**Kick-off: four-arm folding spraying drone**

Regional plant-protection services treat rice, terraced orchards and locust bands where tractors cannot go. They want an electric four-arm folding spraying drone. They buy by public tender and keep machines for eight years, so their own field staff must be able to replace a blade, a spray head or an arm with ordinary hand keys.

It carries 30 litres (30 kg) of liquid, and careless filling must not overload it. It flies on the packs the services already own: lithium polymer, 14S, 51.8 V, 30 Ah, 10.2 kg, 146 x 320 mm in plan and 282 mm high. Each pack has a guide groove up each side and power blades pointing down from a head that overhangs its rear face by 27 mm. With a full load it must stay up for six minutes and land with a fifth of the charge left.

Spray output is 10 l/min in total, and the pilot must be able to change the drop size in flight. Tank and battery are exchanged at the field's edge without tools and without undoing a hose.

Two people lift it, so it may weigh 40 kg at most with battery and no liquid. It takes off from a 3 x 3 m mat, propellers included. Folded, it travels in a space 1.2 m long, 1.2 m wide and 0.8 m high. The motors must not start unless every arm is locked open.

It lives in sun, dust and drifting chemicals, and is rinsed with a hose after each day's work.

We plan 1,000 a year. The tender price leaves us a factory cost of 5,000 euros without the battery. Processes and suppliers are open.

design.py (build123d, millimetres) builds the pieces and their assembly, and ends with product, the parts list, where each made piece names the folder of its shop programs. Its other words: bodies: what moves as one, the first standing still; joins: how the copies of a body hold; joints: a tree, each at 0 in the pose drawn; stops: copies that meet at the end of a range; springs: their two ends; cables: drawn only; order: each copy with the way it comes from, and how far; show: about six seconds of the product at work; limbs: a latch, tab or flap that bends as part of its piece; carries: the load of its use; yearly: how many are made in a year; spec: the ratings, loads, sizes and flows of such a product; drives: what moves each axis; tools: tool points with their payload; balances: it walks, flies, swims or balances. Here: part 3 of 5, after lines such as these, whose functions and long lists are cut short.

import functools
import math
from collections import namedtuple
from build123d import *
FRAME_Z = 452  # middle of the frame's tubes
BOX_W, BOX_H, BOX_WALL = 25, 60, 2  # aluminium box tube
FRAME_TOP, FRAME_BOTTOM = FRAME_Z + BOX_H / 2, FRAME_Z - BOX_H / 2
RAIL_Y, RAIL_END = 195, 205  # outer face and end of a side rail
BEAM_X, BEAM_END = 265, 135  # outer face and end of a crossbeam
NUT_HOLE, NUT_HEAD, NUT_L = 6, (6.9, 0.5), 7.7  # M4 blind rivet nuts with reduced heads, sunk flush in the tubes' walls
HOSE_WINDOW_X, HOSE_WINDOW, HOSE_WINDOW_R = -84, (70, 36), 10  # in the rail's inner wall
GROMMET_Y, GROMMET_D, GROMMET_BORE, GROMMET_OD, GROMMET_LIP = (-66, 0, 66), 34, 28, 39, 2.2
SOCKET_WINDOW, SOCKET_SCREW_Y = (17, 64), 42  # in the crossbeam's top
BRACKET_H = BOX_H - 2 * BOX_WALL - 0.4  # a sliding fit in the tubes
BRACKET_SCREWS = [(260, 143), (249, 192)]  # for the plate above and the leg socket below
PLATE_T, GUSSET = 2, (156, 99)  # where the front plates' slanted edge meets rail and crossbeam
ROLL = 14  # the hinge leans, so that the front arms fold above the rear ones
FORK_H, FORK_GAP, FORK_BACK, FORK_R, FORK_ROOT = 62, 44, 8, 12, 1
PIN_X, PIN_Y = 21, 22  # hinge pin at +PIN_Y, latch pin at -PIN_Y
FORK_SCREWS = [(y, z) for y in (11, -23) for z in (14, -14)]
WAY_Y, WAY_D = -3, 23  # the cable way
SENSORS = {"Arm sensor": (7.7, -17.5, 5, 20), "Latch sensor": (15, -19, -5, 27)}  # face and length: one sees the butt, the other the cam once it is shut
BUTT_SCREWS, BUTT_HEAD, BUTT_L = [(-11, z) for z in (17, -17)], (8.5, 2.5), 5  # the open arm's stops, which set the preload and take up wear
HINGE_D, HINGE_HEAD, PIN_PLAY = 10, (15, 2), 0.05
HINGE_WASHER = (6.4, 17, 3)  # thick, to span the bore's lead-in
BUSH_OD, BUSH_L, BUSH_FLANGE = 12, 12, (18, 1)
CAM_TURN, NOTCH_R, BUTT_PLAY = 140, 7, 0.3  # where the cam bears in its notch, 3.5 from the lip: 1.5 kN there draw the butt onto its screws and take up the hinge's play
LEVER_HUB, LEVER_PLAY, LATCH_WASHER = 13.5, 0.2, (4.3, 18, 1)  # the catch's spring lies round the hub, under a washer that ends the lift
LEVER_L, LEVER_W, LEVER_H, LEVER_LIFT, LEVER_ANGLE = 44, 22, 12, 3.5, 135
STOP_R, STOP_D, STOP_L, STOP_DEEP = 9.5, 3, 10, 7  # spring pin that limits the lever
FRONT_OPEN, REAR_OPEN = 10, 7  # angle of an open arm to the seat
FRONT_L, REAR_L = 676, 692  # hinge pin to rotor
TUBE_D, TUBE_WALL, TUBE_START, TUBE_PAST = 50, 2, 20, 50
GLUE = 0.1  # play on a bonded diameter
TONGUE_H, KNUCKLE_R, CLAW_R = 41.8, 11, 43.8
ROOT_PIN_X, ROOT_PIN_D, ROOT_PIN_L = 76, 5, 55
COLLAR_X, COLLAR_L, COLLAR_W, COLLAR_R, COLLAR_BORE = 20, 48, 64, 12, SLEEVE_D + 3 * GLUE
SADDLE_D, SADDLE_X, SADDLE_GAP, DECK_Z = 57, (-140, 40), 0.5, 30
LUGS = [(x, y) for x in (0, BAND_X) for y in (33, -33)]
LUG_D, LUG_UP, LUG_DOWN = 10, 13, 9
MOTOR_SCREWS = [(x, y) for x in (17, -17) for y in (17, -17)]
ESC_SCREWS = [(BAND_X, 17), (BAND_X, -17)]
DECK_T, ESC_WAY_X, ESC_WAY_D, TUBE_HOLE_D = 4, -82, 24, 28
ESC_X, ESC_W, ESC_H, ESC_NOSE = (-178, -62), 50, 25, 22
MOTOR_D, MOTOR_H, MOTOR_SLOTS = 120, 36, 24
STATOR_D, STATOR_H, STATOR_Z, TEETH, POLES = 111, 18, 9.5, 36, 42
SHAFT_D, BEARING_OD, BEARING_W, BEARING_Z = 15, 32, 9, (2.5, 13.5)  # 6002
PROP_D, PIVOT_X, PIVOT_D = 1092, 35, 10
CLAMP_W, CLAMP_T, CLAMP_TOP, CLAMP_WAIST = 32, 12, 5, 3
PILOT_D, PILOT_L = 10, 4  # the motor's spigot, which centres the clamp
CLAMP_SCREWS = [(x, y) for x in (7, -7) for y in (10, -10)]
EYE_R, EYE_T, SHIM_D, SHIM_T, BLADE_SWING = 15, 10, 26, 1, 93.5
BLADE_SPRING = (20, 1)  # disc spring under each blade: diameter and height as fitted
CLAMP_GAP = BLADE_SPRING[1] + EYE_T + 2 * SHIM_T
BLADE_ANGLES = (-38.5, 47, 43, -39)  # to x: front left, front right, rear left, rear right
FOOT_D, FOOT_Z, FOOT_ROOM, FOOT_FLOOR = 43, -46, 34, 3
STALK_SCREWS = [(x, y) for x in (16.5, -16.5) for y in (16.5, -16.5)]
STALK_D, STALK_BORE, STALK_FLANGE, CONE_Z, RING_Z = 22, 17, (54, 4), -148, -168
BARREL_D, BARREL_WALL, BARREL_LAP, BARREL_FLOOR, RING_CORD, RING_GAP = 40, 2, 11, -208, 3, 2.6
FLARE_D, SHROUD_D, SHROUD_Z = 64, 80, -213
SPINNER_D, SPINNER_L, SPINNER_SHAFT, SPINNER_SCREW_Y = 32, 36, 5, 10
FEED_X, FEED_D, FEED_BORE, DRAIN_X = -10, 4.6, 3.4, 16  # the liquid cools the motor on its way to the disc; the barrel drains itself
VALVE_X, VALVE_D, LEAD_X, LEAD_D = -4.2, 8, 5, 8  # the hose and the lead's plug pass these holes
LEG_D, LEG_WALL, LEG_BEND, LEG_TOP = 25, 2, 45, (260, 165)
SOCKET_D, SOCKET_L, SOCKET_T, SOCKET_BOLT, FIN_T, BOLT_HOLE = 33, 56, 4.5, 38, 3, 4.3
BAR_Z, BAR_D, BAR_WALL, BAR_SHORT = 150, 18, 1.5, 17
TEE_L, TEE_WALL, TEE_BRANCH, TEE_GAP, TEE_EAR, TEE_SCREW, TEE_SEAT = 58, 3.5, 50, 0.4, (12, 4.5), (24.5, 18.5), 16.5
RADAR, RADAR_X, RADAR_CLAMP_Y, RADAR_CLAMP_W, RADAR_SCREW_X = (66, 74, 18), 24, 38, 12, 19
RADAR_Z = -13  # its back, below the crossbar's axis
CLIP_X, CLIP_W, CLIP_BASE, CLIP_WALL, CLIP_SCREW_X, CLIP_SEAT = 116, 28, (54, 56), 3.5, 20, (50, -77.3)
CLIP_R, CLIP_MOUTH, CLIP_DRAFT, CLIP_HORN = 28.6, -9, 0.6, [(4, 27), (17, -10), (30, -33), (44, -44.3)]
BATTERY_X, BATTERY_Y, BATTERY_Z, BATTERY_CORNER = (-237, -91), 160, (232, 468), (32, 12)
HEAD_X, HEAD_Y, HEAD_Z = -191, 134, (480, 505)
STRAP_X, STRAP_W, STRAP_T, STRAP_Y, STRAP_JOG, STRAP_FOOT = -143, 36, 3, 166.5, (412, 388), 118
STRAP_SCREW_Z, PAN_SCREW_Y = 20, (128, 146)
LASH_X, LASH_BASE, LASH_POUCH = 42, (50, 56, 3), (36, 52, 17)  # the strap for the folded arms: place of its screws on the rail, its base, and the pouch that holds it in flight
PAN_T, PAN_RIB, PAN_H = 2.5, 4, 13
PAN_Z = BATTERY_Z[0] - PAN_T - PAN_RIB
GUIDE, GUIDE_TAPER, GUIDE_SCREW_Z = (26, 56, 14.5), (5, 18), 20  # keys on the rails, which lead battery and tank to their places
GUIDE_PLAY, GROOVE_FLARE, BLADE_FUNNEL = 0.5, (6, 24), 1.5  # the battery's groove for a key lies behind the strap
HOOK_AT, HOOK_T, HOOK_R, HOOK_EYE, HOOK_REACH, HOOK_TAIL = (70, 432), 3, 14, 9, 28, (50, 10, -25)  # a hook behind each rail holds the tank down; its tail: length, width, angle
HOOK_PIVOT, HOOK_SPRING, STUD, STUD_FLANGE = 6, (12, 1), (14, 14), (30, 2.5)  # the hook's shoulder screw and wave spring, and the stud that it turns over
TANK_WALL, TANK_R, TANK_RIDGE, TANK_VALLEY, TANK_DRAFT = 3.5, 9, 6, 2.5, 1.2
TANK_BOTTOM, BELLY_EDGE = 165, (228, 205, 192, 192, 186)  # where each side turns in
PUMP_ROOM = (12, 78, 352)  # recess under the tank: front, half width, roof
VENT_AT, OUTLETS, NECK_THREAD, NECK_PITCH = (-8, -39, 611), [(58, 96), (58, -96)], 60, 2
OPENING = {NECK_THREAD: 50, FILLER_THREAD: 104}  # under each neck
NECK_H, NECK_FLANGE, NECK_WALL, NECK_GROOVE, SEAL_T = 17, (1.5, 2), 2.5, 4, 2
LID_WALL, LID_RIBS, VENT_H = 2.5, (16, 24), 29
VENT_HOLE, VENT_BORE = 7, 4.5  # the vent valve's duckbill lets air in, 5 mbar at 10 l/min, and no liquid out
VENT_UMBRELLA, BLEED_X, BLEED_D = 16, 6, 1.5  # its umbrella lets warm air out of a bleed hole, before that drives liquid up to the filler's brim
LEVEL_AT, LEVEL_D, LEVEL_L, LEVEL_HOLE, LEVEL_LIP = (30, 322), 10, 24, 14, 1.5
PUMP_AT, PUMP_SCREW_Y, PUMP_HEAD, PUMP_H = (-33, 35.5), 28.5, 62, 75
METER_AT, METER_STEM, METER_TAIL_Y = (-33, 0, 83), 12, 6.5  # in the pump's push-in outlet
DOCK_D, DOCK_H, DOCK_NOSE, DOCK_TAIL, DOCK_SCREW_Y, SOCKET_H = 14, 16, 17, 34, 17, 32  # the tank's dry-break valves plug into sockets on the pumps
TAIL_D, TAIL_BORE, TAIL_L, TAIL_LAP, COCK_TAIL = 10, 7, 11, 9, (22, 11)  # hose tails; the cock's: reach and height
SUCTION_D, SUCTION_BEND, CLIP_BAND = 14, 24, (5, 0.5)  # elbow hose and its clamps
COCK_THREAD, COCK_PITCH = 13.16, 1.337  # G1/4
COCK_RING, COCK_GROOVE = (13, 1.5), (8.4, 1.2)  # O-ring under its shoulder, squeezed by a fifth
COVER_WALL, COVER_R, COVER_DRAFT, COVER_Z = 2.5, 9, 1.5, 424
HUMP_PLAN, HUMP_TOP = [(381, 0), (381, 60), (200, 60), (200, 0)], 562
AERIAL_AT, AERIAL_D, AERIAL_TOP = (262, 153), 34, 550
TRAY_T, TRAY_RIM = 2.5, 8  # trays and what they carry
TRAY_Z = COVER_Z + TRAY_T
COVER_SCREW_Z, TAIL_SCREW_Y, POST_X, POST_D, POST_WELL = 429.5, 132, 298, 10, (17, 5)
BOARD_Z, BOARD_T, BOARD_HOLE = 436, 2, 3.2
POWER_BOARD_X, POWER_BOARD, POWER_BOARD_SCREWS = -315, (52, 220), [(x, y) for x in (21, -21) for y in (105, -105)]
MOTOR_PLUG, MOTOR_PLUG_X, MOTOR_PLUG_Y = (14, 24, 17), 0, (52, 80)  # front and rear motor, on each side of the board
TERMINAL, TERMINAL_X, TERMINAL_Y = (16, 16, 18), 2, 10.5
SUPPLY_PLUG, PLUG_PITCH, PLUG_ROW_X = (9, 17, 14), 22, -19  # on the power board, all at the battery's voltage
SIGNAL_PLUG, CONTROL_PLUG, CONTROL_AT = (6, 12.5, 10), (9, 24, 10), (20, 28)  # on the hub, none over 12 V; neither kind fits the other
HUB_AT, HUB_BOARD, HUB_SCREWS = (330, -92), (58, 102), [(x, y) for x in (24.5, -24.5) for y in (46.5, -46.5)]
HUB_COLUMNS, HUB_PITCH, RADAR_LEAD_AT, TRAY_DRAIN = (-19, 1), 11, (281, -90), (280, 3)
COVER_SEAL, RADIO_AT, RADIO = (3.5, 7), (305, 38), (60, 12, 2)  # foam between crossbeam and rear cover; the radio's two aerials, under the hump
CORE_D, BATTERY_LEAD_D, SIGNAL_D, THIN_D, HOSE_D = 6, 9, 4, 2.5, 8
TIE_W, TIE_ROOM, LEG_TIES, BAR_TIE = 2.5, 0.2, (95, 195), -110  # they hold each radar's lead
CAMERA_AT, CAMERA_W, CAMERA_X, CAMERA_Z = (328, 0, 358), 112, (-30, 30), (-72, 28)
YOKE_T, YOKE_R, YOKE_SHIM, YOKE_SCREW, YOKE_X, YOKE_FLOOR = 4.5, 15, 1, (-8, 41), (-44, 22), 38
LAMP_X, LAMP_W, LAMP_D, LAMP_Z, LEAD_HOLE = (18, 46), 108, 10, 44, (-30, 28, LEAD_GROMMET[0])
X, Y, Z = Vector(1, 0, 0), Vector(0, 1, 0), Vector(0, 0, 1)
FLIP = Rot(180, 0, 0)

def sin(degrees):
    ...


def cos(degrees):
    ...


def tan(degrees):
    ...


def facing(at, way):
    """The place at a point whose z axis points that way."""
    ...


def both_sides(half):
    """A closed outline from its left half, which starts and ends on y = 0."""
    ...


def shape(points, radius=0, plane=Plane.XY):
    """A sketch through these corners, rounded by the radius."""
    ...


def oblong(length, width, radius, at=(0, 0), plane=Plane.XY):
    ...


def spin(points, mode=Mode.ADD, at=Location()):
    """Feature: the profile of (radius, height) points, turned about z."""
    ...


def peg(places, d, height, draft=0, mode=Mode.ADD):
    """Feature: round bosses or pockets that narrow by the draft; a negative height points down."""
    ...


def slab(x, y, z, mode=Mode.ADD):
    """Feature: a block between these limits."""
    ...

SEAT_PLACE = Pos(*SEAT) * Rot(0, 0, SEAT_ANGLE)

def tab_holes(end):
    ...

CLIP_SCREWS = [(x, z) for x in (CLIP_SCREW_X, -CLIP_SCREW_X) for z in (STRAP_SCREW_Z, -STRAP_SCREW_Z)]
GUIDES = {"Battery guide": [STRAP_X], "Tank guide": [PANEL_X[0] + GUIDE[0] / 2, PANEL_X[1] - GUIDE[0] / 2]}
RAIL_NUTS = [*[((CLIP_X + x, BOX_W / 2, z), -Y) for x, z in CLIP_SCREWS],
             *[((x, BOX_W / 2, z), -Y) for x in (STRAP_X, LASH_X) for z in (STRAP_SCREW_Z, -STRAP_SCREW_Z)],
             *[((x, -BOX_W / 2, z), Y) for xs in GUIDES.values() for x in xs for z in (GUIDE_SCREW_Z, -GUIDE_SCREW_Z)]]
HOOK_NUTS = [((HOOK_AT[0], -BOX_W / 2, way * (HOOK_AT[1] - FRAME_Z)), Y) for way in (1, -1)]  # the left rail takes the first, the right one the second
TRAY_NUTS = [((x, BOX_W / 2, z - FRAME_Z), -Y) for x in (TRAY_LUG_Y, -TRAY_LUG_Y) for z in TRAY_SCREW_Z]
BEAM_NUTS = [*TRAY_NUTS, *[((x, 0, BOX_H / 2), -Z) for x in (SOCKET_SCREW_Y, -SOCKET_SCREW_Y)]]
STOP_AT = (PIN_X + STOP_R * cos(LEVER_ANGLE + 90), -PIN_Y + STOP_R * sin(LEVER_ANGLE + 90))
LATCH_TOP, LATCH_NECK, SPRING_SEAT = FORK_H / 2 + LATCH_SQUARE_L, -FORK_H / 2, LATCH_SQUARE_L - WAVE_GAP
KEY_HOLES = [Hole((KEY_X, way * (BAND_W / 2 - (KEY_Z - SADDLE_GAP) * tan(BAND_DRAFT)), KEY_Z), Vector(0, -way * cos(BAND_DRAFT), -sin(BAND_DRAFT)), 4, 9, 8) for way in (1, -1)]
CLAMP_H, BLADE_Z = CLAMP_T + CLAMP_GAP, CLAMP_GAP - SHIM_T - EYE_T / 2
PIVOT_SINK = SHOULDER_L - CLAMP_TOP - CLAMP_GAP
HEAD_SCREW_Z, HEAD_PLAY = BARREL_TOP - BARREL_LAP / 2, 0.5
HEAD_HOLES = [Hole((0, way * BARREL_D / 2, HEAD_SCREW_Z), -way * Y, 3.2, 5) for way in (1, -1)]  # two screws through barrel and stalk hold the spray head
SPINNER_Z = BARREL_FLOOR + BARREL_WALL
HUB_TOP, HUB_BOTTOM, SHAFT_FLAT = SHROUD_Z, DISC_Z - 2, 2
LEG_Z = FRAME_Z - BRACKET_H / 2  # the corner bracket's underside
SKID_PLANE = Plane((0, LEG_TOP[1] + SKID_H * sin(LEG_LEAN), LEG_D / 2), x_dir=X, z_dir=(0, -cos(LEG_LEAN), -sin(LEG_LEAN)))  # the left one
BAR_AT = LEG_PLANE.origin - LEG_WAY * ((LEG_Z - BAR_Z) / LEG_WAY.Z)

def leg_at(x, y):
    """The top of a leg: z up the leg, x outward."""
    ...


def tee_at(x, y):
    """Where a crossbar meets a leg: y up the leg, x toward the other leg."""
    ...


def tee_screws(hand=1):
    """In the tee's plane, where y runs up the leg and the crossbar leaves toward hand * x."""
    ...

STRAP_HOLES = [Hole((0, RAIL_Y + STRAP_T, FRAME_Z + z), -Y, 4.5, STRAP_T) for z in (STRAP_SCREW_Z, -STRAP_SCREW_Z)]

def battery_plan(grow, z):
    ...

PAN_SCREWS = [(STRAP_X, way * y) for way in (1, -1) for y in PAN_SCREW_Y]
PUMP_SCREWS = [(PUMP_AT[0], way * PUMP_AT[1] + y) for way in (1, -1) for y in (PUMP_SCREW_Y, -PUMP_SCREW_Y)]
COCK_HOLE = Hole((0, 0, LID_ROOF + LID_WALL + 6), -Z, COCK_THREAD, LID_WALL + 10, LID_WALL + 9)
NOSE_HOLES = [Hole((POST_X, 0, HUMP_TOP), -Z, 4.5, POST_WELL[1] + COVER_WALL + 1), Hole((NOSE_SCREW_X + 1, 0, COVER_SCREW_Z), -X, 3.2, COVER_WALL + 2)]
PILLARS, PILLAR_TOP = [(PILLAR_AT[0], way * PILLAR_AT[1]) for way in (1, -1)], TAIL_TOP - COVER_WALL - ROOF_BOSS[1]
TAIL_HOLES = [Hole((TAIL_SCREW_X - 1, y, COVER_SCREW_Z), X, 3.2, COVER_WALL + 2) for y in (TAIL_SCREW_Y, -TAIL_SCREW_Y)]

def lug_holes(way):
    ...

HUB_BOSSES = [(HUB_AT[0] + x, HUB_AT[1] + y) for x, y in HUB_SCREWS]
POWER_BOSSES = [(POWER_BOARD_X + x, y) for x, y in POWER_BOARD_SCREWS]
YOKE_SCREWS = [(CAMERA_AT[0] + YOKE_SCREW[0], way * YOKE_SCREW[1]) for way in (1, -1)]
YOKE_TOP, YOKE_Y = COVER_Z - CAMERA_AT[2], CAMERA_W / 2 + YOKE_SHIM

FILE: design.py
def make_hinge_bush():
    flange, t = BUSH_FLANGE[0] / 2, BUSH_FLANGE[1]
    with BuildPart() as bush:
        spin([(HINGE_D / 2, t), (flange, t), (flange, 0), (BUSH_OD / 2, 0), (BUSH_OD / 2, t - BUSH_L + 0.8), (BUSH_OD / 2 - 0.4, t - BUSH_L), (HINGE_D / 2, t - BUSH_L)])
    return bush.part


def make_grommet(bore=GROMMET_BORE, hole=GROMMET_D, outside=GROMMET_OD, wall=BOX_WALL, lip=GROMMET_LIP):
    r, rim = hole / 2, outside / 2
    with BuildPart() as grommet:
        spin([(bore / 2, lip), (rim - 1, lip), (rim, 0), (r, 0), (r, -wall), (rim, -wall), (rim - 1, -wall - lip), (bore / 2, -wall - lip)])
    return grommet.part


def make_window_trim():
    with BuildPart() as trim:
        for grow, z, high in ((3, 0, 1), (0, 0, -BOX_WALL), (3, -BOX_WALL, -1)):
            extrude(oblong(*(side + grow for side in HOSE_WINDOW), HOSE_WINDOW_R + grow / 2, plane=Plane.XY.offset(z)), high)
        extrude(oblong(*(side - 2 for side in HOSE_WINDOW), HOSE_WINDOW_R - 1), 2 * BOX_WALL, both=True, mode=Mode.SUBTRACT)
    return trim.part

def make_rivet_nut():
    """Closed, with a seal under its head; as set, with its neck folded behind the tank's wall."""
    r, fold = NUT_HOLE / 2, -TANK_WALL
    with BuildPart() as nut:
        spin([(2, 1), (4.5, 1), (4.5, 0), (r, 0), (r, fold), (1.5 * r, fold), (1.5 * r, fold - 1.2), (r, fold - 1.2), (r, -14), (0, -14), (0, -12.5), (2, -12.5)])
    return nut.part


def make_frame_nut():
    """A rivet nut as set, with its neck folded behind the tube's wall; z = 0 is the tube's face."""
    r, head, sunk, end = NUT_HOLE / 2, NUT_HEAD[0] / 2, -NUT_HEAD[1], -NUT_HEAD[1] - NUT_L
    with BuildPart() as nut:
        spin([(2.35, 0), (head, 0), (head, sunk), (r, sunk), (r, -BOX_WALL), (1.35 * r, -BOX_WALL), (1.35 * r, -BOX_WALL - 1.2), (r, -BOX_WALL - 1.2), (r, end), (2, end), (2, end + 4.5), (2.35, end + 4.5)])
    return nut.part


def make_spring_pin():  # ISO 8752, as pressed in
    r = STOP_D / 2
    with BuildPart() as pin:
        spin([(r - 0.6, 0), (r - 0.3, 0), (r, 0.6), (r, STOP_L - 0.6), (r - 0.3, STOP_L), (r - 0.6, STOP_L)])
        slab((0, STOP_D), (-0.18, 0.18), (0, STOP_L), Mode.SUBTRACT)
    return pin.part


def make_cable_tie(d=LEG_D):
    """Drawn tight round a tube along z, and round a lead on its -x side."""
    with BuildPart() as tie:
        for grow, mode in ((1, Mode.ADD), (0, Mode.SUBTRACT)):
            big, small, far = d / 2 + grow, THIN_D / 2 + TIE_ROOM + grow, d / 2 + THIN_D / 2 + TIE_ROOM
            turn = math.degrees(math.acos((big - small) / far))
            with BuildSketch() as loop:
                Circle(big)
                with Locations((-far, 0)):
                    Circle(small)
                add(shape([(x - r * cos(turn), way * r * sin(turn)) for x, r, way in ((0, big, 1), (-far, small, 1), (-far, small, -1), (0, big, -1))]))
            extrude(loop.sketch, TIE_W / 2, both=True, mode=mode)
        slab((-2.5, 2.5), (d / 2 + 0.2, d / 2 + 3.8), (-2.35, 2.35))
    return tie.part


# ======== Bought: units

def make_motor_base():
    top, hub = BEARING_Z[1] + BEARING_W, STATOR_D / 2 - 19
    with BuildPart() as base:
        spin([(BEARING_OD / 2, 0), (MOTOR_D / 2 - 6, 0), (MOTOR_D / 2 - 1, 3.5), (MOTOR_D / 2 - 1, 5), (MOTOR_D / 2 - 4, 5), (MOTOR_D / 2 - 7, 2.5), (28, 2.5), (28, STATOR_Z), (hub, STATOR_Z), (hub, top), (hub - 2.5, top),
              (hub - 2.5, STATOR_Z + 3), (20, STATOR_Z + 3), (20, top), (BEARING_OD / 2, top), (BEARING_OD / 2, BEARING_Z[1]), (BEARING_OD / 2 - 2, BEARING_Z[1]), (BEARING_OD / 2 - 2, BEARING_Z[0] + BEARING_W), (BEARING_OD / 2, BEARING_Z[0] + BEARING_W)])
        peg([(*p, 0) for p in MOTOR_SCREWS], 4, 9, mode=Mode.SUBTRACT)
    return base.part


def make_motor_stator():
    r = STATOR_D / 2
    with BuildPart() as stator:
        with BuildSketch(Plane.XY.offset(STATOR_Z - 3)):  # the coils
            with PolarLocations(r - 8.5, TEETH):
                Rectangle(12, 6.2)
        extrude(amount=STATOR_H + 6)
        spin([(r - 19, STATOR_Z), (r, STATOR_Z), (r, STATOR_Z + STATOR_H), (r - 19, STATOR_Z + STATOR_H)])
    return stator.part


def make_motor_magnets():
    with BuildPart() as magnets:
        with BuildSketch(Plane.XY.offset(STATOR_Z)):
            Circle(MOTOR_D / 2 - 2)
            Circle(STATOR_D / 2 + 0.5, mode=Mode.SUBTRACT)
            with PolarLocations(STATOR_D / 2 + 0.5, POLES):
                Rectangle(3, 1.2, mode=Mode.SUBTRACT)
        extrude(amount=STATOR_H)
    return magnets.part


def make_motor_bell():
    r, top, hub, pilot = MOTOR_D / 2, MOTOR_H, BEARING_Z[1] + BEARING_W, (PILOT_D - PIN_PLAY) / 2
    with BuildPart() as bell:
        spin([(0, 0.6), (10, 0.6), (10, BEARING_Z[0]), (SHAFT_D / 2, BEARING_Z[0]), (SHAFT_D / 2, hub), (10, hub), (10, hub + 1), (17, hub + 1), (19, top - 3), (r - 6, top - 4.5), (r - 2, top - 8), (r - 2, 6), (r, 6),
              (r, top - 7), (r - 4, top - 2), (r - 14, top), (pilot, top), (pilot, top + PILOT_L - 0.5), (pilot - 0.5, top + PILOT_L), (0, top + PILOT_L)])
        with BuildSketch(Plane.XY.offset(top - 7)):
            with PolarLocations(r - 2, MOTOR_SLOTS):
                Rectangle(6, 11.5)
        extrude(amount=7, mode=Mode.SUBTRACT)
        peg([(*p, top) for p in CLAMP_SCREWS], 4, -11.5, mode=Mode.SUBTRACT)
    return bell.part


def make_speed_controller():
    (back, front), top = ESC_X, DECK_Z + ESC_H
    with BuildPart() as case:
        extrude(oblong(front - back - 4, ESC_W, 3, ((back + front) / 2, 0), Plane.XY.offset(DECK_Z)), ESC_H)
        extrude(oblong(7, ESC_W + 3, 2, (back + 3.5, 0), Plane.XY.offset(DECK_Z - 2)), ESC_H + 6)
        extrude(oblong(ESC_NOSE, ESC_W + 5, 4, (front - ESC_NOSE / 2, 0), Plane.XY.offset(DECK_Z)), ESC_H + 1.5)
        extrude(oblong(front - back - ESC_NOSE - 12, ESC_W - 12, 2, ((back + front - ESC_NOSE) / 2 + 3, 0), Plane.XY.offset(top)), -3, mode=Mode.SUBTRACT)
        extrude(oblong(26, 24, 8, (front - ESC_NOSE - 18, 0), Plane.XY.offset(top - 3)), 2.5)
        extrude(oblong(9, 32, 2, (front - ESC_NOSE / 2, 0), Plane.XY.offset(top + 1.5)), -2, mode=Mode.SUBTRACT)
        peg([(*p, DECK_Z) for p in ESC_SCREWS], 4, 8, mode=Mode.SUBTRACT)
    return case.part


SPINNER_SIDES = [((0, way * SPINNER_D / 2, HEAD_SCREW_Z - SPINNER_Z), -way * Y) for way in (1, -1)]


def make_spinner_case():
    r, top = FEED_D / 2, SPINNER_L
    with BuildPart() as case:
        peg([(0, 0, 0)], SPINNER_D, top)
        spin([(0, -4), (r, -4), (r, top + 4), (r + 0.4, top + 4), (r - 0.2, top + 8), (0, top + 8)], at=Pos(FEED_X, 0))  # barb above, spout below
        peg([(LEAD_X, 0, top)], LEAD_D - 0.5, 8)  # the lead's plug
        peg([(FEED_X, 0, -4)], FEED_BORE, top + 12, mode=Mode.SUBTRACT)
        peg([(0, 0, 0)], SPINNER_SHAFT, top - 3, mode=Mode.SUBTRACT)
        peg([(0, y, 0) for y in (SPINNER_SCREW_Y, -SPINNER_SCREW_Y)], 3, 6, mode=Mode.SUBTRACT)
        peg([facing(at, along) for at, along in SPINNER_SIDES], 3, 6, mode=Mode.SUBTRACT)
    return case.part


def make_spinner_shaft():
    r, top, end = (SPINNER_SHAFT - PIN_PLAY) / 2, HUB_TOP - SPINNER_Z, HUB_BOTTOM - SPINNER_Z
    with BuildPart() as shaft:
        spin([(0, end - 6), (2, end - 6), (2, end + 1), (r, end + 1), (r, top), (r + 0.4, top), (r + 0.4, -0.05), (r, -0.05), (r, SPINNER_L - 3.1), (0, SPINNER_L - 3.1)])
        slab((SHAFT_FLAT, 3), (-3, 3), (end, top), Mode.SUBTRACT)
    return shaft.part


def make_check_valve():
    """It is pushed into the saddle from below, up to its collar."""
    r = VALVE_D / 2
    with BuildPart() as valve:
        spin([(1.7, -20), (2.3, -20), (2.3, -12), (r + 0.6, -11), (r + 0.6, 0), (r, 0), (r, 8), (3, 9), (3, 15), (1.7, 15)])
    return valve.part


def key_grooves():
    """Feature: a groove up each side of the battery, flared at its foot."""
    half, (flare, long), foot = GUIDE[0] / 2 + GUIDE_PLAY / 2, GROOVE_FLARE, BATTERY_Z[0]
    side = [(half + flare, foot - 1), (half, foot + long), (half, HEAD_Z[0] + 1)]
    for way in (1, -1):
        floor = Plane.XZ.offset(-way * (RAIL_Y - BOX_W - GUIDE[2] - GUIDE_PLAY))
        extrude(shape([(STRAP_X + x, z) for x, z in side + [(-x, z) for x, z in side[::-1]]], plane=floor), -way * GUIDE[2], mode=Mode.SUBTRACT)


def make_battery_case():
    with BuildPart() as case:
        extrude(battery_plan(0, BATTERY_Z[0]), BATTERY_Z[1] - BATTERY_Z[0])
        chamfer(case.faces().sort_by(Axis.Z)[0].edges(), 3)
        for x, way in [(x, way) for x in (-197, -110) for way in (1, -1)]:
            slab((x - 2, x + 2), (way * (BATTERY_Y - 2), way * BATTERY_Y), BATTERY_Z, Mode.SUBTRACT)
        key_grooves()
    return case.part


SOCKET_X, SOCKET_TOP, BLADES_Y = BOX_W / 2 - BEAM_X, FRAME_TOP + 2.5, (-18, -6, 6, 18)
HEAD_GAP, RING_AT, RING = 1.5, (-222, 98), (64, 48, 9)  # the battery stands on its pan, clear of the socket's face; its two ring grips: outside, bore, height


def make_battery_head():
    back, (deck, top) = 1 - BEAM_X, HEAD_Z
    with BuildPart() as head:
        extrude(battery_plan(0, BATTERY_Z[1]), deck - BATTERY_Z[1])
        key_grooves()
        extrude(oblong(HEAD_X - BATTERY_X[0] - 4, 2 * HEAD_Y - 12, 8, ((HEAD_X + BATTERY_X[0]) / 2, 0), Plane.XY.offset(deck)), 10)
        extrude(oblong(HEAD_X - back, 2 * HEAD_Y, 14, ((HEAD_X + back) / 2, 0), Plane.XY.offset(SOCKET_TOP + 4.5)), top - SOCKET_TOP - 4.5)
        chamfer(head.faces().sort_by(Axis.Z)[-1].edges(), 4)
        for way in (1, -1):
            r, bore, high = RING[0] / 2, RING[1] / 2, top + RING[2]
            place = Pos(RING_AT[0], way * RING_AT[1])
            spin([(0, top - 5), (r - 1.5, top - 5), (r - 1.5, top), (r - 2, high - 2), (r - 4, high), (0, high)], at=place)
            spin([(0, top - 12), (bore + 2, top - 12), (bore + 2, high - 6), (bore, high - 4), (bore, high - 1), (bore + 1, high), (0, high)], Mode.SUBTRACT, place)
        peg([(HEAD_X - 28, 26, top)], 18, 1.5, 20)  # switch
        peg([(HEAD_X - 28, -12 * k, top) for k in range(4)], 6, -1, mode=Mode.SUBTRACT)  # charge lamps
        slab((SOCKET_X - 9, SOCKET_X + 9), (-30, 30), (SOCKET_TOP + HEAD_GAP, SOCKET_TOP + 5))
        for y in BLADES_Y:
            slab((SOCKET_X - 5, SOCKET_X + 5), (y - 1, y + 1), (SOCKET_TOP - 18, SOCKET_TOP + HEAD_GAP))
        with Locations([(back + 9.5, 26 * k, top) for k in range(-2, 3)]):  # the ribbed back edge
            Box(7, 20, 5, mode=Mode.SUBTRACT)
    return head.part


def make_battery_socket():
    """z = 0 lies on the crossbeam. Its contacts float by as much as the funnels lead in."""
    top = SOCKET_TOP - FRAME_TOP
    with BuildPart() as socket:
        extrude(oblong(BOX_W - 3, 2 * SOCKET_SCREW_Y + 12, 4), top)
        extrude(oblong(SOCKET_WINDOW[0] - 1, SOCKET_WINDOW[1] - 1, 4), -40)
        for y in BLADES_Y:
            slab((-6.5, 6.5), (y - 1, y + 1), (-18, top), Mode.SUBTRACT)
            extrude(oblong(13 + 2 * BLADE_FUNNEL, 2 + 2 * BLADE_FUNNEL, 0, (0, y), Plane.XY.offset(top)), -2 * BLADE_FUNNEL, taper=30, mode=Mode.SUBTRACT)
        peg([(0, y, 0) for y in (SOCKET_SCREW_Y, -SOCKET_SCREW_Y)], 4.5, 3, mode=Mode.SUBTRACT)
    return socket.part


def make_pump():
    """It stands on its flange; inlet and outlet point up."""
    x, z = METER_AT[0], PUMP_HEAD
    with BuildPart() as pump:
        extrude(oblong(30, 2 * PUMP_SCREW_Y + 10, 6), 3)
        spin([(0, 3), (20, 3), (20, 46), (21.5, 48), (21.5, PUMP_H - 3), (18, PUMP_H), (0, PUMP_H)])
        extrude(oblong(-x, 16, 7.9, (x / 2 - 8, 0), Plane.XY.offset(z)), 11)
        peg([METER_AT], TAIL_D + 5, z + 5 - METER_AT[2])
        peg([METER_AT], TAIL_D, z + 2 - METER_AT[2], mode=Mode.SUBTRACT)
        peg([(0, 0, PUMP_H)], TAIL_D, TAIL_L)
        peg([(0, 0, z)], TAIL_BORE, PUMP_H + TAIL_L - z, mode=Mode.SUBTRACT)
        peg([(0, 0, z)], 32, 9, mode=Mode.SUBTRACT)  # the impeller's chamber
        peg([facing((0, 0, z + 5.5), -X)], TAIL_BORE, -x, mode=Mode.SUBTRACT)
        peg([(0, way * PUMP_SCREW_Y, 0) for way in (1, -1)], 4.5, 3, mode=Mode.SUBTRACT)
    return pump.part


def make_dock_socket():
    """Its poppet shuts as the valve's nose leaves it; poppet and lip seal are left out."""
    r, bore, floor = DOCK_D / 2, TAIL_BORE / 2, SOCKET_H - DOCK_NOSE - 1
    with BuildPart() as socket:
        spin([(TAIL_D / 2, 0), (r + 3, 0), (r + 3, floor), (r + 6, SOCKET_H - 5), (r + 6, SOCKET_H), (r + 4, SOCKET_H), (r, SOCKET_H - 5), (r, floor), (bore, floor), (bore, TAIL_L), (TAIL_D / 2, TAIL_L)])
    return socket.part


def make_dock_valve():
    """z = 0 is the face of its flange. Its poppet, which shuts as the tank is lifted, is left out."""
    r, middle, turn = DOCK_D / 2, DOCK_TAIL / 2, -DOCK_H / 2
    with BuildPart() as valve:
        extrude(oblong(16, 2 * DOCK_SCREW_Y + 10, 5, (middle, 0)), -3)
        extrude(oblong(DOCK_TAIL + 16, 16, 7.9, (middle, 0)), -DOCK_H)
        spin([(0, -DOCK_H), (r, -DOCK_H), (r, 2 - DOCK_H - DOCK_NOSE), (r - 1.5, -DOCK_H - DOCK_NOSE), (0, -DOCK_H - DOCK_NOSE)])
        peg([(DOCK_TAIL, 0, -DOCK_H)], TAIL_D, -TAIL_L)
        peg([(x, 0, turn + 4) for x in (0, DOCK_TAIL)], TAIL_BORE, -DOCK_H - DOCK_NOSE, mode=Mode.SUBTRACT)
        peg([facing((0, 0, turn), X)], TAIL_BORE - 0.5, DOCK_TAIL, mode=Mode.SUBTRACT)
        peg([(middle, way * DOCK_SCREW_Y, 0) for way in (1, -1)], 4.5, -3, mode=Mode.SUBTRACT)
    return valve.part


METER_WAY, METER_H = Vector(-0.5, 0, cos(30)), 20


def make_flow_meter():
    tails = [facing((0, y, METER_H - 2), METER_WAY) for y in (METER_TAIL_Y, -METER_TAIL_Y)]
    with BuildPart() as meter:
        spin([(TAIL_BORE / 2, -METER_STEM), (TAIL_D / 2, -METER_STEM), (TAIL_D / 2, 0), (11, 0), (11, METER_H), (0, METER_H), (0, METER_H - 1.5), (9, METER_H - 1.5), (9, 2), (TAIL_BORE / 2, 2)])
        peg(tails, 6, 10)
        peg([tail * Pos(0, 0, 7) for tail in tails], 7, 3, 12)  # barbs
        peg([tail * Pos(0, 0, -2) for tail in tails], 4, 12, mode=Mode.SUBTRACT)
    return meter.part


def make_drain_cock():
    """The hose tail's collar swivels on the body. Beyond it, a plug with a cross handle opens the drain; it is drawn shut."""
    tail = COCK_TAIL[1]
    with BuildPart() as cock:
        spin([(4, -8), (COCK_THREAD / 2, -8), (COCK_THREAD / 2, COCK_GROOVE[1]), COCK_GROOVE, (COCK_GROOVE[0], 0), (9.5, 0), (9.5, 3.5), (8, 3.5), (8, tail - 7), (10, tail - 7), (10, tail + 7), (7.5, tail + 7),
              (7.5, 29), (6, 30), (6, 35), (3.5, 35), (3.5, 27), (0, 27), (0, tail + 5), (4, tail + 5)])
        peg([facing((6, 0, tail), X)], TAIL_D, COCK_TAIL[0] - 6)
        peg([facing((0, 0, tail), X)], TAIL_BORE, COCK_TAIL[0], mode=Mode.SUBTRACT)
        peg([facing((0, 0, 23.5), Y)], 5, 13)
        peg([facing((-10, 12, 23.5), X)], 3.5, 20)
    return cock.part


def make_strainer():
    r = OPENING[NECK_THREAD] / 2 - NECK_WALL - 0.2
    with BuildPart() as strainer:
        spin([(r + 1.5, NECK_H + 0.3), (r + 1.5, NECK_H), (r, NECK_H), (r - 4, -12), (0, -12), (0, -11.4), (r - 4.6, -11.4), (r - 0.6, NECK_H + 0.3)])
        with BuildSketch(Plane.XY.offset(-10)):
            with PolarLocations(r - 3, 12):
                Rectangle(8, 6)
        extrude(amount=9, mode=Mode.SUBTRACT)
    return strainer.part


def suction_line():
    """From the dock valve's tail, down and across to the cock."""
    across = math.dist(OUTLETS[0], (PUMP_AT[0] + DOCK_TAIL, PUMP_AT[1])) - COCK_TAIL[0] + TAIL_LAP
    down = PUMP_ROOM[2] - 1 - DOCK_H - TAIL_L + TAIL_LAP - (TANK_BOTTOM - COCK_HOLE.at[2] - COCK_TAIL[1])
    return [(0, 0, 0), (0, 0, -down), (across, 0, -down)]


def make_suction_hose():
    with BuildPart() as hose:
        with BuildLine() as path:
            FilletPolyline(*suction_line(), radius=SUCTION_BEND)
        with BuildSketch():
            Circle(SUCTION_D / 2)
            Circle(TAIL_D / 2 - 0.1, mode=Mode.SUBTRACT)
        sweep(path=path.line)
    return hose.part


def make_vent_valve():
    """Its barb snaps behind the cap's roof; bill and umbrella are drawn shut."""
    r, bore, rim, under = VENT_HOLE / 2, VENT_BORE / 2, VENT_UMBRELLA / 2, -LID_WALL
    with BuildPart() as valve:
        spin([(bore, 0.8), (r + 1, 0.8), (rim, 0.4), (rim, 0), (r, 0), (r, under), (r + 0.8, under), (r - 0.4, under - 2), (0.6, under - 9), (0, under - 9), (0, under - 8), (bore, under - 2)])
    return valve.part


def make_level_switch():
    """It feels the head of liquid over the end of its dip tube; a barb holds it in its grommet."""
    barb = -TANK_WALL - 2 * LEVEL_LIP
    with BuildPart() as switch:
        spin([(0, 9), (6, 9), (9, 6), (9, 0), (LEVEL_D / 2 + 0.3, 0), (LEVEL_D / 2 + 0.3, barb), (LEVEL_D / 2 + 1, barb), (4.5, barb - 4), (4.5, -LEVEL_L), (0, -LEVEL_L)])
    return switch.part


def make_module(length=48, width=68, high=20):
    """A cased electronic unit."""
    with BuildPart() as module:
        extrude(oblong(length, width, high / 7), high)
        chamfer(module.faces().sort_by(Axis.Z)[-1].edges(), high / 14)
    return module.part


def make_arm_strap():
    """Folded up in its pouch, as for flight. z leaves the rail's face; its screws stand at x = 0."""
    (long, high, t), (wide, tall, thick) = LASH_BASE, LASH_POUCH
    middle = long - 7 - wide / 2
    with BuildPart() as strap:
        extrude(oblong(long, high, 3, (long / 2 - 6, 0)), t)
        extrude(oblong(wide, tall, 5, (middle, 0), Plane.XY.offset(t)), thick)
        extrude(oblong(24, 30, 3, (middle, 0), Plane.XY.offset(t + thick)), 4)  # the buckle
        peg([(0, y, 0) for y in (STRAP_SCREW_Z, -STRAP_SCREW_Z)], 4.5, t, mode=Mode.SUBTRACT)
    return strap.part


def make_lamp():
    """z = 0 is the back of its square lens."""
    with BuildPart() as lamp:
        peg([(0, 0, 0)], LAMP_D - GLUE, -12)
        extrude(oblong(14, 14, 2), 1.5, taper=20)
    return lamp.part


def make_cover_seal():
    """As sold; the cover's wall squeezes it by 30%."""
    with BuildPart() as seal:
        slab((0, COVER_SEAL[0]), (-BEAM_END, BEAM_END), (-COVER_SEAL[1], 0))
    return seal.part


def make_radar():
    """In the crossbar's coordinates; x points away from the frame."""
    with BuildPart() as radar:
        extrude(oblong(*RADAR[:2], 8, (RADAR_X, 0), Plane.XY.offset(RADAR_Z - 4)), 4 - RADAR[2], taper=4)
        extrude(oblong(RADAR[0] + 2, RADAR[1] + 2, 8, (RADAR_X, 0), Plane.XY.offset(RADAR_Z - 1)), -4)
        for y in (RADAR_CLAMP_Y, -RADAR_CLAMP_Y):
            extrude(oblong(38, RADAR_CLAMP_W + 2, 3, (RADAR_SCREW_X - 10, y), Plane.XY.offset(RADAR_Z)), -10)
            peg([(RADAR_SCREW_X, y, RADAR_Z)], 4, -8.5, mode=Mode.SUBTRACT)
    return radar.part


def make_camera():
    """The origin lies on its tilt axis."""
    (back, front), (bottom, top), eye = CAMERA_X, CAMERA_Z, -22
    with BuildPart() as camera:
        side = [(back, bottom), (front - 8, bottom), (front, bottom + 8), (front, top), (back + 14, top), (back, top - 14)]
        extrude(shape(side, plane=Plane.XZ), CAMERA_W / 2, both=True)
        extrude(oblong(CAMERA_W, top - bottom, 13, (0, (top + bottom) / 2), Plane.YZ), 50, both=True, mode=Mode.INTERSECT)
        extrude(oblong(CAMERA_W + 14, 44, 8, (0, bottom + 26), Plane.YZ.offset(back)), 6)
        bezel = [(y, eye + z) for z, y in both_sides([(38, 0), (38, 36), (25, 49), (-25, 49), (-38, 36), (-38, 0)])]
        extrude(shape(bezel, 3, Plane.YZ.offset(front)), 11, taper=8)
        extrude(oblong(74, 56, 12, (0, eye), Plane.YZ.offset(front + 11)), -4, taper=20, mode=Mode.SUBTRACT)
        spin([(0, 0), (20, 0), (19, 2.5), (15, 2.5), (14, 1), (8, 2.4), (0, 3)], at=facing((front + 7, 0, eye), X))
        for way in (1, -1):  # shoulders beside the bezel, and a sunk panel with two vents in each side
            flank = Plane.XZ.offset(-way * CAMERA_W / 2)
            extrude(oblong(22, 44, 9, (way * (CAMERA_W / 2 - 11.5), top - 24), Plane.YZ.offset(front)), 7, taper=25)
            extrude(oblong(32, 34, 3, (back + 23, bottom + 35), flank), way * 3, taper=10, mode=Mode.SUBTRACT)
            for x in (0, 9):
                extrude(oblong(7, 3, 1.2, (x, bottom + 14.5), flank), way * 2, mode=Mode.SUBTRACT)
            extrude(oblong(4, 36, 1.5, (way * 30, eye), Plane.YZ.offset(front + 7)), 1)
        peg([facing((0, way * CAMERA_W / 2, 0), -way * Y) for way in (1, -1)], 5, 9, mode=Mode.SUBTRACT)
    return camera.part


# ======== Where every copy stands

CORNERS = {"front left": (1, 1), "front right": (1, -1), "rear left": (-1, 1), "rear right": (-1, -1)}
Arm = namedtuple("Arm", "name x y bracket fork root upright hinge latch tip rotor")


def arm_at(name, blades):
    x, y = CORNERS[name]
    bracket = Pos(0, 0, FRAME_Z) * {(1, 1): Rot(), (1, -1): FLIP, (-1, 1): Rot(0, 180, 0), (-1, -1): Rot(0, 0, 180)}[x, y]
    fork, upright = bracket * SEAT_PLACE * Rot(y * ROLL, 0, 0), Rot() if x * y > 0 else FLIP
    root = fork * Pos(PIN_X, PIN_Y) * Rot(0, 0, FRONT_OPEN if x > 0 else REAR_OPEN) * Pos(0, -PIN_Y)
    out = Plane(root).x_dir
    tip = Plane(root.position + out * (FRONT_L if x > 0 else REAR_L), x_dir=out, z_dir=Z - out * out.Z).location
    rotor = tip * Pos(0, 0, DECK_Z) * Rot(0, 0, blades - math.degrees(math.atan2(out.Y, out.X)))
    return Arm(name, x, y, bracket, fork, root, upright, fork * Pos(PIN_X, PIN_Y) * upright, fork * Pos(PIN_X, -PIN_Y) * upright, tip, rotor)


def root_roll(arm):
    return Plane(arm.root * arm.upright).z_dir.get_angle(Plane(arm.tip).z_dir)


ARMS = [arm_at(name, blades) for name, blades in zip(CORNERS, BLADE_ANGLES)]
AT, BODIES, JOINS = {}, {"frame": []}, []


def put(piece, places, body="frame", way=Z, travel=None):
    """Copies of a piece on a body, and the step that brings them in along that way of their own."""
    first = len(AT.setdefault(piece, []))
    AT[piece] += places
    copies = [f"{piece}-{first + k + 1}" for k in range(len(places))]
    BODIES.setdefault(body, []).extend(copies)
    ways = [[round(v, 5) for v in (place * Pos(way)).position - place.position] for place in places]
    together = len(places) > 1 and all(w == ways[0] for w in ways)
    return [{"put": names, "from": w, "travel": travel or 30} for names, w in zip([copies] if together else [[c] for c in copies], ways)]


def last(piece, back=0):
    return f"{piece}-{len(AT[piece]) - back}"


def join(a, b, how):
    JOINS.append([a if a[-1].isdigit() else last(a), b if b[-1].isdigit() else last(b), how])


def unit(*steps):
    """The parts of a bought unit, which go in as one."""
    return [{**steps[0][0], "put": [name for step in steps for each in step for name in each["put"]]}]


def group(name, steps, way, travel):
    return [{"group": name, "steps": steps}, {"put": ["@" + name], "from": [round(v, 5) for v in way], "travel": travel}]


def heads(place, holes, lift=0):
    """Places for the screws whose heads bear at these holes' mouths."""
    return [place * facing(Vector(hole.at) - hole.along * lift, -hole.along) for hole in holes]


MIDDLE = Pos(0, 0, FRAME_Z)
RAILS = [MIDDLE * turn * Pos(0, RAIL_Y - BOX_W / 2) for turn in (Rot(), FLIP)]
BEAMS = [MIDDLE * Rot(0, 0, turn) * Pos(0, BEAM_X - BOX_W / 2) for turn in (-90, 90)]
PUMPS = [Pos(PUMP_AT[0], way * PUMP_AT[1], PAN_Z + PAN_T) for way in (1, -1)]
METERS = [pump * Pos(*METER_AT) for pump in PUMPS]


def tube_with_nuts(piece, place, nuts):
    steps = put(piece, [place]) + put("Frame nut", [place * facing(at, -along) for at, along in nuts], travel=12)
    for back in range(len(nuts)):
        join(last("Frame nut", back), piece, "stake")
    return steps


def frame_end(beam, arms):
    steps = tube_with_nuts("Crossbeam", beam, TRAY_NUTS if arms[0].x > 0 else BEAM_NUTS)  # in front, the socket's holes stay empty under the cover
    for arm in arms:
        steps += put("Corner bracket left" if arm.y > 0 else "Corner bracket right", [arm.bracket], way=Y, travel=60)
    steps += put("Frame screw", heads(beam, tab_holes(BEAM_END)))
    steps += put("Grommet", [beam * facing((x, BOX_W / 2, 0), Y) for x in GROMMET_Y])
    for back in range(len(GROMMET_Y)):
        join(last("Grommet", back), "Crossbeam", "snap")
    return steps


def frame_steps():
    steps = frame_end(BEAMS[0], ARMS[:2])
    for side, rail, nut in zip(SIDES.values(), RAILS, HOOK_NUTS):
        steps += group(f"{side} rail", tube_with_nuts("Side rail", rail, [*RAIL_NUTS, nut]), -X, 60)
    steps += group("rear end", frame_end(BEAMS[1], ARMS[2:]), -X, 60)
    for rail in RAILS:
        steps += put("Frame screw", heads(rail, tab_holes(RAIL_END))) + put("Window trim", [rail * Pos(HOSE_WINDOW_X, -BOX_W / 2) * Rot(90, 0, 0)])
        join("Window trim", f"Side rail-{len(AT['Window trim'])}", "snap")
    for arm in ARMS:
        top = arm.bracket * arm.upright
        steps += put("Gusset plate" if arm.x > 0 else "Corner plate", [Pos(0, 0, (BRACKET_H + PLATE_T) / 2) * arm.bracket], way=Z * arm.x * arm.y)
        steps += put("Plate screw", [top * Pos(x, y * arm.x * arm.y, BRACKET_H / 2 + PLATE_T) for x, y in BRACKET_SCREWS])
        steps += group(f"{arm.name} fork", put("Hinge fork", [arm.fork]) + put("Way bush", [arm.fork * facing((FORK_BACK - 0.3, WAY_Y, 0), -X)])
                       + [step for piece, (*face, _) in SENSORS.items() for step in put(piece, [arm.fork * facing(face, -X)], way=-Z, travel=50)]
                       + put("Stop dowel", [arm.fork * Pos(*STOP_AT) * arm.upright * Pos(0, 0, FORK_H / 2 - STOP_DEEP)]), Plane(arm.fork).x_dir, 40)
        join("Stop dowel", "Hinge fork", "press")
        join("Way bush", "Hinge fork", "glue")
        steps += put("Fork screw", [arm.fork * facing((FORK_BACK - 0.03, y, z), X) for y, z in FORK_SCREWS], travel=50)
        steps += put("Butt screw", [arm.fork * facing((FORK_BACK + BUTT_PLAY - BUTT_HEAD[1], y, z), X) for y, z in BUTT_SCREWS], travel=40)
    for way in (1, -1):
        clip = Plane((CLIP_X, way * RAIL_Y, FRAME_Z), x_dir=way * Y, z_dir=way * X).location
        steps += put("Arm clip", [clip], way=X) + put("Tube screw", [clip * facing((CLIP_WALL - CLIP_SCREW_X * tan(CLIP_DRAFT) + 0.02, z, x), X) for x, z in CLIP_SCREWS])
        lash = Plane((LASH_X, way * RAIL_Y, FRAME_Z), x_dir=X, z_dir=way * Y).location
        steps += put("Arm strap", [lash]) + put("Tube screw", [lash * Pos(0, y, LASH_BASE[2]) for y in (STRAP_SCREW_Z, -STRAP_SCREW_Z)])
        for piece, x in [(piece, x) for piece, xs in GUIDES.items() for x in xs]:
            guide = Plane((x, way * (RAIL_Y - BOX_W), FRAME_Z), x_dir=way * X, z_dir=-way * Y).location
            steps += put(piece, [guide]) + put("Tube screw", [guide * Pos(0, y, PAN_T) for y in (GUIDE_SCREW_Z, -GUIDE_SCREW_Z)])
        pivot = facing((HOOK_AT[0], way * (RAIL_Y - BOX_W), HOOK_AT[1]), -way * Y)
        hook = Plane((pivot * Pos(0, 0, HOOK_SPRING[1] + HOOK_T / 2)).position, x_dir=X, z_dir=-Y).location
        steps += put("Hook spring", [pivot]) + put("Tank hook", [hook], f"{SIDES[way]} hook", way * Z) + put("Hook screw", [pivot])
        strap = Pos(STRAP_X, 0) * Rot(0, 0, 90 - 90 * way)
        steps += put("Battery strap", [strap], way=Y, travel=90) + put("Tube screw", heads(strap, STRAP_HOLES))
    steps += put("Battery pan", [Pos()], travel=60) + put("Pan screw", [Pos(*p, PAN_Z + PAN_T) for p in PAN_SCREWS]) + put("Lock nut", [Pos(*p, PAN_Z - STRAP_T) * FLIP for p in PAN_SCREWS], travel=15)
    for k, (pump, meter) in enumerate(zip(PUMPS, METERS), 1):
        steps += group(f"pump {k}", put("Pump", [pump]) + put("Flow meter", [meter]) + put("Dock socket", [pump * Pos(0, 0, PUMP_H)]), Z, 40)
        for piece in ("Flow meter", "Dock socket"):
            join(piece, "Pump", "press")  # a push-in collet and an O-ring grip the stem
    steps += put("Pan screw", [Pos(*p, PAN_Z + PAN_T + 3) for p in PUMP_SCREWS], travel=110) + put("Lock nut", [Pos(*p, PAN_Z) * FLIP for p in PUMP_SCREWS], travel=15)
    return steps + put("Battery socket", [Pos(SOCKET_X, 0, FRAME_TOP)], travel=50) + put("Tube screw", [Pos(SOCKET_X, y, SOCKET_TOP) for y in (SOCKET_SCREW_Y, -SOCKET_SCREW_Y)])

def gear_steps():
    steps, bolts = [], []
    for y in (1, -1):
        skid = put("Skid", [Rot(0, 0, 90 - 90 * y) * SKID_PLANE.location])
        for x in (1, -1):
            leg, hand = leg_at(x, y).location, x * y
            skid += put("Leg socket A" if hand > 0 else "Leg socket B", [leg], travel=60)
            seat = SOCKET_D / 2 + 0.7 - (SOCKET_BOLT + 1.5) * tan(0.6)
            skid += put("Leg bolt", [leg * facing((seat, 0, -SOCKET_BOLT), X)], travel=50) + put("Lock nut", [leg * facing((-seat, 0, -SOCKET_BOLT), -X)], travel=15)
            bolts += [Pos(x * a, y * b, LEG_Z - SOCKET_T) * FLIP for a, b in BRACKET_SCREWS]
        steps += group(f"{'left' if y > 0 else 'right'} skid", skid, -Z, 40) + put("Socket screw", bolts[-4:])
    for x in (1, -1):
        bar = Pos(x * BAR_AT.X, 0, BAR_Z) * Rot(0, 0, 90 - 90 * x)
        rod = put("Crossbar", [bar * Rot(90, 0, 0)])
        for y in (RADAR_CLAMP_Y, -RADAR_CLAMP_Y):
            rod += put("Radar clamp", [bar * Pos(0, y) * Rot(90, 0, 0)], way=-Z * math.copysign(1, y), travel=190)
            join("Radar clamp", "Crossbar", "clamp")
        rod += put("Radar", [bar], way=-Z) + put("Radar screw", [bar * Pos(RADAR_SCREW_X, y, RADAR_Z + 9.5) for y in (RADAR_CLAMP_Y, -RADAR_CLAMP_Y)])
        steps += group(f"{'front' if x > 0 else 'rear'} crossbar", rod, x * X, 80)
        for y in (1, -1):
            tee = tee_at(x, y).location
            steps += put("Tee half A", [tee]) + put("Tee half B", [tee * Rot(0, 180, 0)])
            side = tee if Plane(tee).z_dir.X * x > 0 else tee * Rot(0, 180, 0)
            screws = [side * Pos(*p) for p in tee_screws(1 if side is tee else -1)]
            steps += put("Tee screw", [p * Pos(0, 0, TEE_EAR[1]) for p in screws]) + put("Lock nut", [p * FLIP * Pos(0, 0, TEE_EAR[1]) for p in screws], travel=15)
            steps += put("Leg bolt", [side * Pos(0, 0, TEE_SEAT)], travel=50) + put("Lock nut", [side * FLIP * Pos(0, 0, TEE_SEAT)], travel=15)
            for half in ("Tee half A", "Tee half B"):
                join(half, "Crossbar", "clamp")
        ties = put("Leg tie", [leg_at(x, -x).location * Pos(0, 0, -down) for down in LEG_TIES]) + put("Bar tie", [bar * Pos(0, BAR_TIE) * Rot(90, 0, 0)])
        steps += [{"put": step["put"], "in_place": "tied"} for step in ties]
        join("Bar tie", "Crossbar", "tie")
        for back in range(len(LEG_TIES)):
            join(last("Leg tie", back), f"Skid-{2 if x > 0 else 1}", "tie")
    return steps


CAMERA = Pos(*CAMERA_AT)
MODULES = {"Flight controller": ((46, 66, 20), [(331, 0)]), "Power module": ((44, 24, 16), [(334, 85), (334, 60)]), "Receiver": ((44, 44, 14), [(332, 120)])}
SIDES = {1: "left", -1: "right"}
POWER_TOP, HUB_TOP_FACE = Pos(POWER_BOARD_X, 0, BOARD_Z + BOARD_T), Pos(*HUB_AT, BOARD_Z + BOARD_T)
MOTOR_PLUGS = {f"{end} {SIDES[way]}": (MOTOR_PLUG_X, way * y) for way in SIDES for end, y in zip(("front", "rear"), MOTOR_PLUG_Y)}
TERMINALS = {"plus": (TERMINAL_X, TERMINAL_Y), "minus": (TERMINAL_X, -TERMINAL_Y)}
REAR_USES = ("rear right nozzle", "front right nozzle", "payload feed", "right pump", "spray bus", "left pump", "flight feed", "front left nozzle", "rear left nozzle")
REAR_PLUGS = {use: (PLUG_ROW_X, PLUG_PITCH * (k - 4)) for k, use in enumerate(REAR_USES)}
HUB_USES = ([f"{end} {side} {use}" for side in ("right", "left") for end in ("front", "rear") for use in ("sensor", "throttle")],
            ("level", "front radar", "rear radar", "camera", "lamp", "receiver", "payload supply", "flight supply"))
HUB_PLUGS = {use: (x, HUB_PITCH * (row - 3.5)) for x, uses in zip(HUB_COLUMNS, HUB_USES) for row, use in enumerate(uses)}
CAMERA_LEAD_AT = (CAMERA_AT[0] + LEAD_HOLE[0], LEAD_HOLE[1])


def electronics_steps():
    nose = put("Front tray", [Pos()]) + put("Cover post", [Pos(POST_X, 0, TRAY_Z)]) + put("Post screw", [Pos(POST_X, 0, COVER_Z) * FLIP])
    yoke = put("Camera yoke", [CAMERA]) + put("Lamp", [CAMERA * Pos(LAMP_X[1] - (YOKE_TOP - LAMP_Z - 7) * tan(1), 0, LAMP_Z) * Rot(0, 90, 0)])
    join("Lamp", "Camera yoke", "glue")
    pivots = [CAMERA * facing((0, way * CAMERA_W / 2, 0), way * Y) for way in (1, -1)]
    yoke += group("camera", put("Camera", [CAMERA], "camera") + put("Camera washer", pivots, "camera"), -Z, 90)
    yoke += put("Camera screw", [p * Pos(0, 0, YOKE_SHIM + YOKE_T) for p in pivots], "camera")
    nose += group("yoke", yoke, -Z, 30) + put("Yoke screw", [Pos(*p, TRAY_Z) for p in YOKE_SCREWS])
    steps = group("nose", nose, X, 60) + put("Rear tray", [Pos()], way=-X, travel=60) + put("Cover seal", [Pos(-BEAM_X, 0, FRAME_TOP) * Rot(0, 0, 180)], way=X)
    join("Cover seal", "Crossbeam-2", "glue")
    for piece, at, tray in (("Camera grommet", CAMERA_LEAD_AT, "Front tray"), ("Radar grommet", RADAR_LEAD_AT, "Front tray"), ("Radar grommet", [-v for v in RADAR_LEAD_AT], "Rear tray")):
        steps += put(piece, [Pos(*at, TRAY_Z)])
        join(piece, tray, "snap")
    for way in (1, -1):
        steps += put("Tube screw", heads(Pos(), lug_holes(way)))
    for name, at in [(name, at) for name, (_, places) in MODULES.items() for at in places]:
        steps += put(name, [Pos(*at, TRAY_Z)])
        join(name, "Front tray", "glue")  # by double-sided foam tape
    rear = {"Motor plug": MOTOR_PLUGS.values(), "Battery terminal": TERMINALS.values(), "Supply plug": REAR_PLUGS.values()}
    for board, top, plugs in (("Power board", POWER_TOP, rear), ("Hub board", HUB_TOP_FACE, {"Signal plug": HUB_PLUGS.values(), "Controller plug": [CONTROL_AT]})):
        fitted = put(board, [top * Pos(0, 0, -BOARD_T)])
        for piece, places in plugs.items():
            fitted += put(piece, [top * Pos(*p) * Rot(0, 0, 90 * (piece == "Signal plug")) for p in places])
            for back in range(len(places)):
                join(last(piece, back), board, "solder")
        steps += group(board.lower(), fitted, Z, 60)
    return steps + put("Board screw", [Pos(*p, BOARD_Z + BOARD_T) for p in HUB_BOSSES + POWER_BOSSES], travel=60)


def arm_steps(arm):
    body, rotor, disc, end = f"{arm.name} arm", f"{arm.name} rotor", f"{arm.name} disc", "Front" if arm.x > 0 else "Rear"
    root, tip, motor = f"{end} root", arm.tip, arm.tip * Pos(0, 0, DECK_Z)
    steps = put(root, [arm.root], body)
    for turn in (Rot(), FLIP):
        steps += put("Hinge bush", [arm.hinge * turn * Pos(0, 0, TONGUE_H / 2)], body)
        join("Hinge bush", root, "press")
    if arm.x < 0:
        steps += put("Root collar", [arm.root * Pos(COLLAR_X + COLLAR_L / 2, 0)], body, X, 90)
        join("Root collar", root, "glue")
    tube = f"{end} tube"
    steps += put(tube, [tip * Pos(-(FRONT_L if arm.x > 0 else REAR_L), 0)], body, X, 100) + put("Root pin", [arm.root * arm.upright * Pos(ROOT_PIN_X, 0, -ROOT_PIN_L / 2)], body, travel=70)
    join(tube, root, "glue")
    join("Root pin", root, "press")

    bearings = [motor * Pos(0, 0, z) for z in BEARING_Z]
    drive = put("Motor saddle", [tip], body)
    drive += unit(put("Motor base", [motor], body), put("Motor stator", [motor], body), put("Motor bearing outer", bearings, body), put("Motor bell", [arm.rotor], rotor),
                  put("Motor magnets", [arm.rotor], rotor), put("Motor bearing inner", bearings, rotor))
    drive += put("Speed controller", [tip], body) + put("Motor screw", [tip * Pos(*p, DECK_Z - DECK_T) * FLIP for p in MOTOR_SCREWS + ESC_SCREWS], body, travel=40)
    steps += group(f"{arm.name} drive", drive, Plane(tip).z_dir, 50) + put("Key screw", heads(tip, KEY_HOLES), body)

    head = put("Nozzle barrel", [tip], body) + unit(put("Spinner case", [tip * Pos(0, 0, SPINNER_Z)], body, travel=70), put("Spinner shaft", [tip * Pos(0, 0, SPINNER_Z)], disc))
    head += put("Spinner screw", [tip * Pos(0, y, BARREL_FLOOR) * FLIP for y in (SPINNER_SCREW_Y, -SPINNER_SCREW_Y)], body)
    head += put("Spray disc", [tip], disc, -Z) + put("Lock nut", [tip * Pos(0, 0, HUB_BOTTOM) * FLIP], disc, travel=15) + put("Shroud ring", [tip * Pos(0, 0, SHROUD_Z + 4)], body, travel=60)
    join("Shroud ring", "Nozzle barrel", "press")  # it is stretched on
    steps += put("Nozzle saddle", [tip * FLIP], body, travel=60) + put("Saddle screw", [tip * Pos(*p, -LUG_DOWN) * FLIP for p in LUGS], body, travel=90)
    steps += put("Check valve", [tip * Pos(VALVE_X, 0, FOOT_Z)], body, -Z)
    steps += put("Nozzle stalk", [tip], body, -Z, 40) + put("Stalk screw", [tip * Pos(*p, FOOT_Z - STALK_FLANGE[1]) * FLIP for p in STALK_SCREWS], body, travel=160)
    steps += put("Barrel ring", [tip * Pos(0, 0, RING_Z - RING_GAP / 2)], body, -Z) + group(f"{arm.name} spray head", head, -Plane(tip).z_dir, 30)
    steps += put("Head screw", heads(tip, HEAD_HOLES, -0.15), body) + put("End cap", [tip * facing((TUBE_PAST, 0, 0), X)], body)
    join("Check valve", "Nozzle saddle", "press")  # on its own O-ring
    for piece, how in (("Motor saddle", "clamp"), ("Nozzle saddle", "clamp"), ("End cap", "glue")):
        join(piece, tube, how)

    steps = group(body, steps, Plane(arm.root).x_dir, 60)
    top, under = Pos(0, 0, FORK_H / 2), FLIP * Pos(0, 0, FORK_H / 2)
    steps += put("Hinge pin", [arm.hinge * top], travel=70) + put("Hinge washer", [arm.hinge * under], travel=10) + put("Hinge screw", [arm.hinge * under * Pos(0, 0, HINGE_WASHER[2])], travel=20)
    cam, lever, hand = f"{arm.name} cam", f"{arm.name} lever", arm.x * arm.y
    steps += put("Latch pin", [arm.latch * Rot(0, 0, 90 - 90 * hand)], cam, -Z, 75) + put(f"{end} lever", [arm.latch * top * Rot(0, 0, hand * LEVER_ANGLE)], lever)
    steps += put("Latch spring", [arm.latch * top * Pos(0, 0, SPRING_SEAT)], lever) + put("Latch washer", [arm.latch * Pos(0, 0, LATCH_TOP)], cam)
    return steps + put("Latch screw", [arm.latch * Pos(0, 0, LATCH_TOP + LATCH_WASHER[2])], cam)


def propeller_steps(arm):
    """The two blades of a rotor are paired by weight, to 0.2 g."""
    rotor, seat = f"{arm.name} rotor", arm.rotor * Pos(0, 0, MOTOR_H)
    steps = put("Blade clamp", [seat], rotor) + put("Clamp screw", [seat * Pos(*p, CLAMP_T) for p in CLAMP_SCREWS], rotor)
    pivots = [seat * Rot(0, 0, turn) * Pos(PIVOT_X, 0, CLAMP_T) for turn in (0, 180)]
    steps += put("Blade spring", pivots, rotor) + put("Blade washer", [p * Pos(0, 0, BLADE_SPRING[1]) for p in pivots], rotor)
    for pivot, letter in zip(pivots, "AB"):
        blade, body, eye = "Blade CCW" if arm.x * arm.y < 0 else "Blade CW", f"{arm.name} blade {letter}", pivot * Pos(0, 0, BLADE_Z)
        moulding = put("Blade tang", [eye], body) + put(blade, [eye], body)
        steps += group(body, moulding + put("Blade bush", [eye * Pos(0, 0, 0.2 - EYE_T / 2)], body), Plane(eye).z_dir, 30)
        join(blade, "Blade tang", "overmould")
        join("Blade bush", "Blade tang", "press")
    steps += put("Blade washer", [p * Pos(0, 0, CLAMP_GAP - SHIM_T) for p in pivots], rotor) + put("Clamp plate", [seat * Pos(0, 0, CLAMP_H)], rotor)
    return steps + put("Blade bolt", [p * Pos(0, 0, -PIVOT_SINK) for p in pivots], rotor, travel=40)


AERIALS = [Pos(AERIAL_AT[0], way * AERIAL_AT[1], AERIAL_TOP - COVER_WALL) * FLIP for way in (1, -1)]
RADIOS = [Pos(RADIO_AT[0], way * RADIO_AT[1], HUMP_TOP - COVER_WALL) * FLIP for way in (1, -1)]


def cover_steps():
    cover = put("Front cover", [Pos()]) + put("Aerial", AERIALS, travel=140) + put("Radio aerial", RADIOS, travel=140)
    for copy in ("Aerial-1", "Aerial-2", "Radio aerial-1", "Radio aerial-2"):
        join(copy, "Front cover", "glue")
    steps = group("front cover", cover, Z, 150) + put("Post screw", [Pos(POST_X, 0, HUMP_TOP - POST_WELL[1])]) + put("Rear cover", [Pos()], travel=80)
    return steps + put("Cover screw", heads(Pos(), NOSE_HOLES[1:] + TAIL_HOLES, -0.9)) + put("Cover screw", [Pos(*p, PILLAR_TOP - TRAY_T) * FLIP for p in PILLARS], travel=70)


COCK_TURN = math.degrees(math.atan2(OUTLETS[0][1] - PUMP_AT[1], PUMP_AT[0] + DOCK_TAIL - OUTLETS[0][0]))
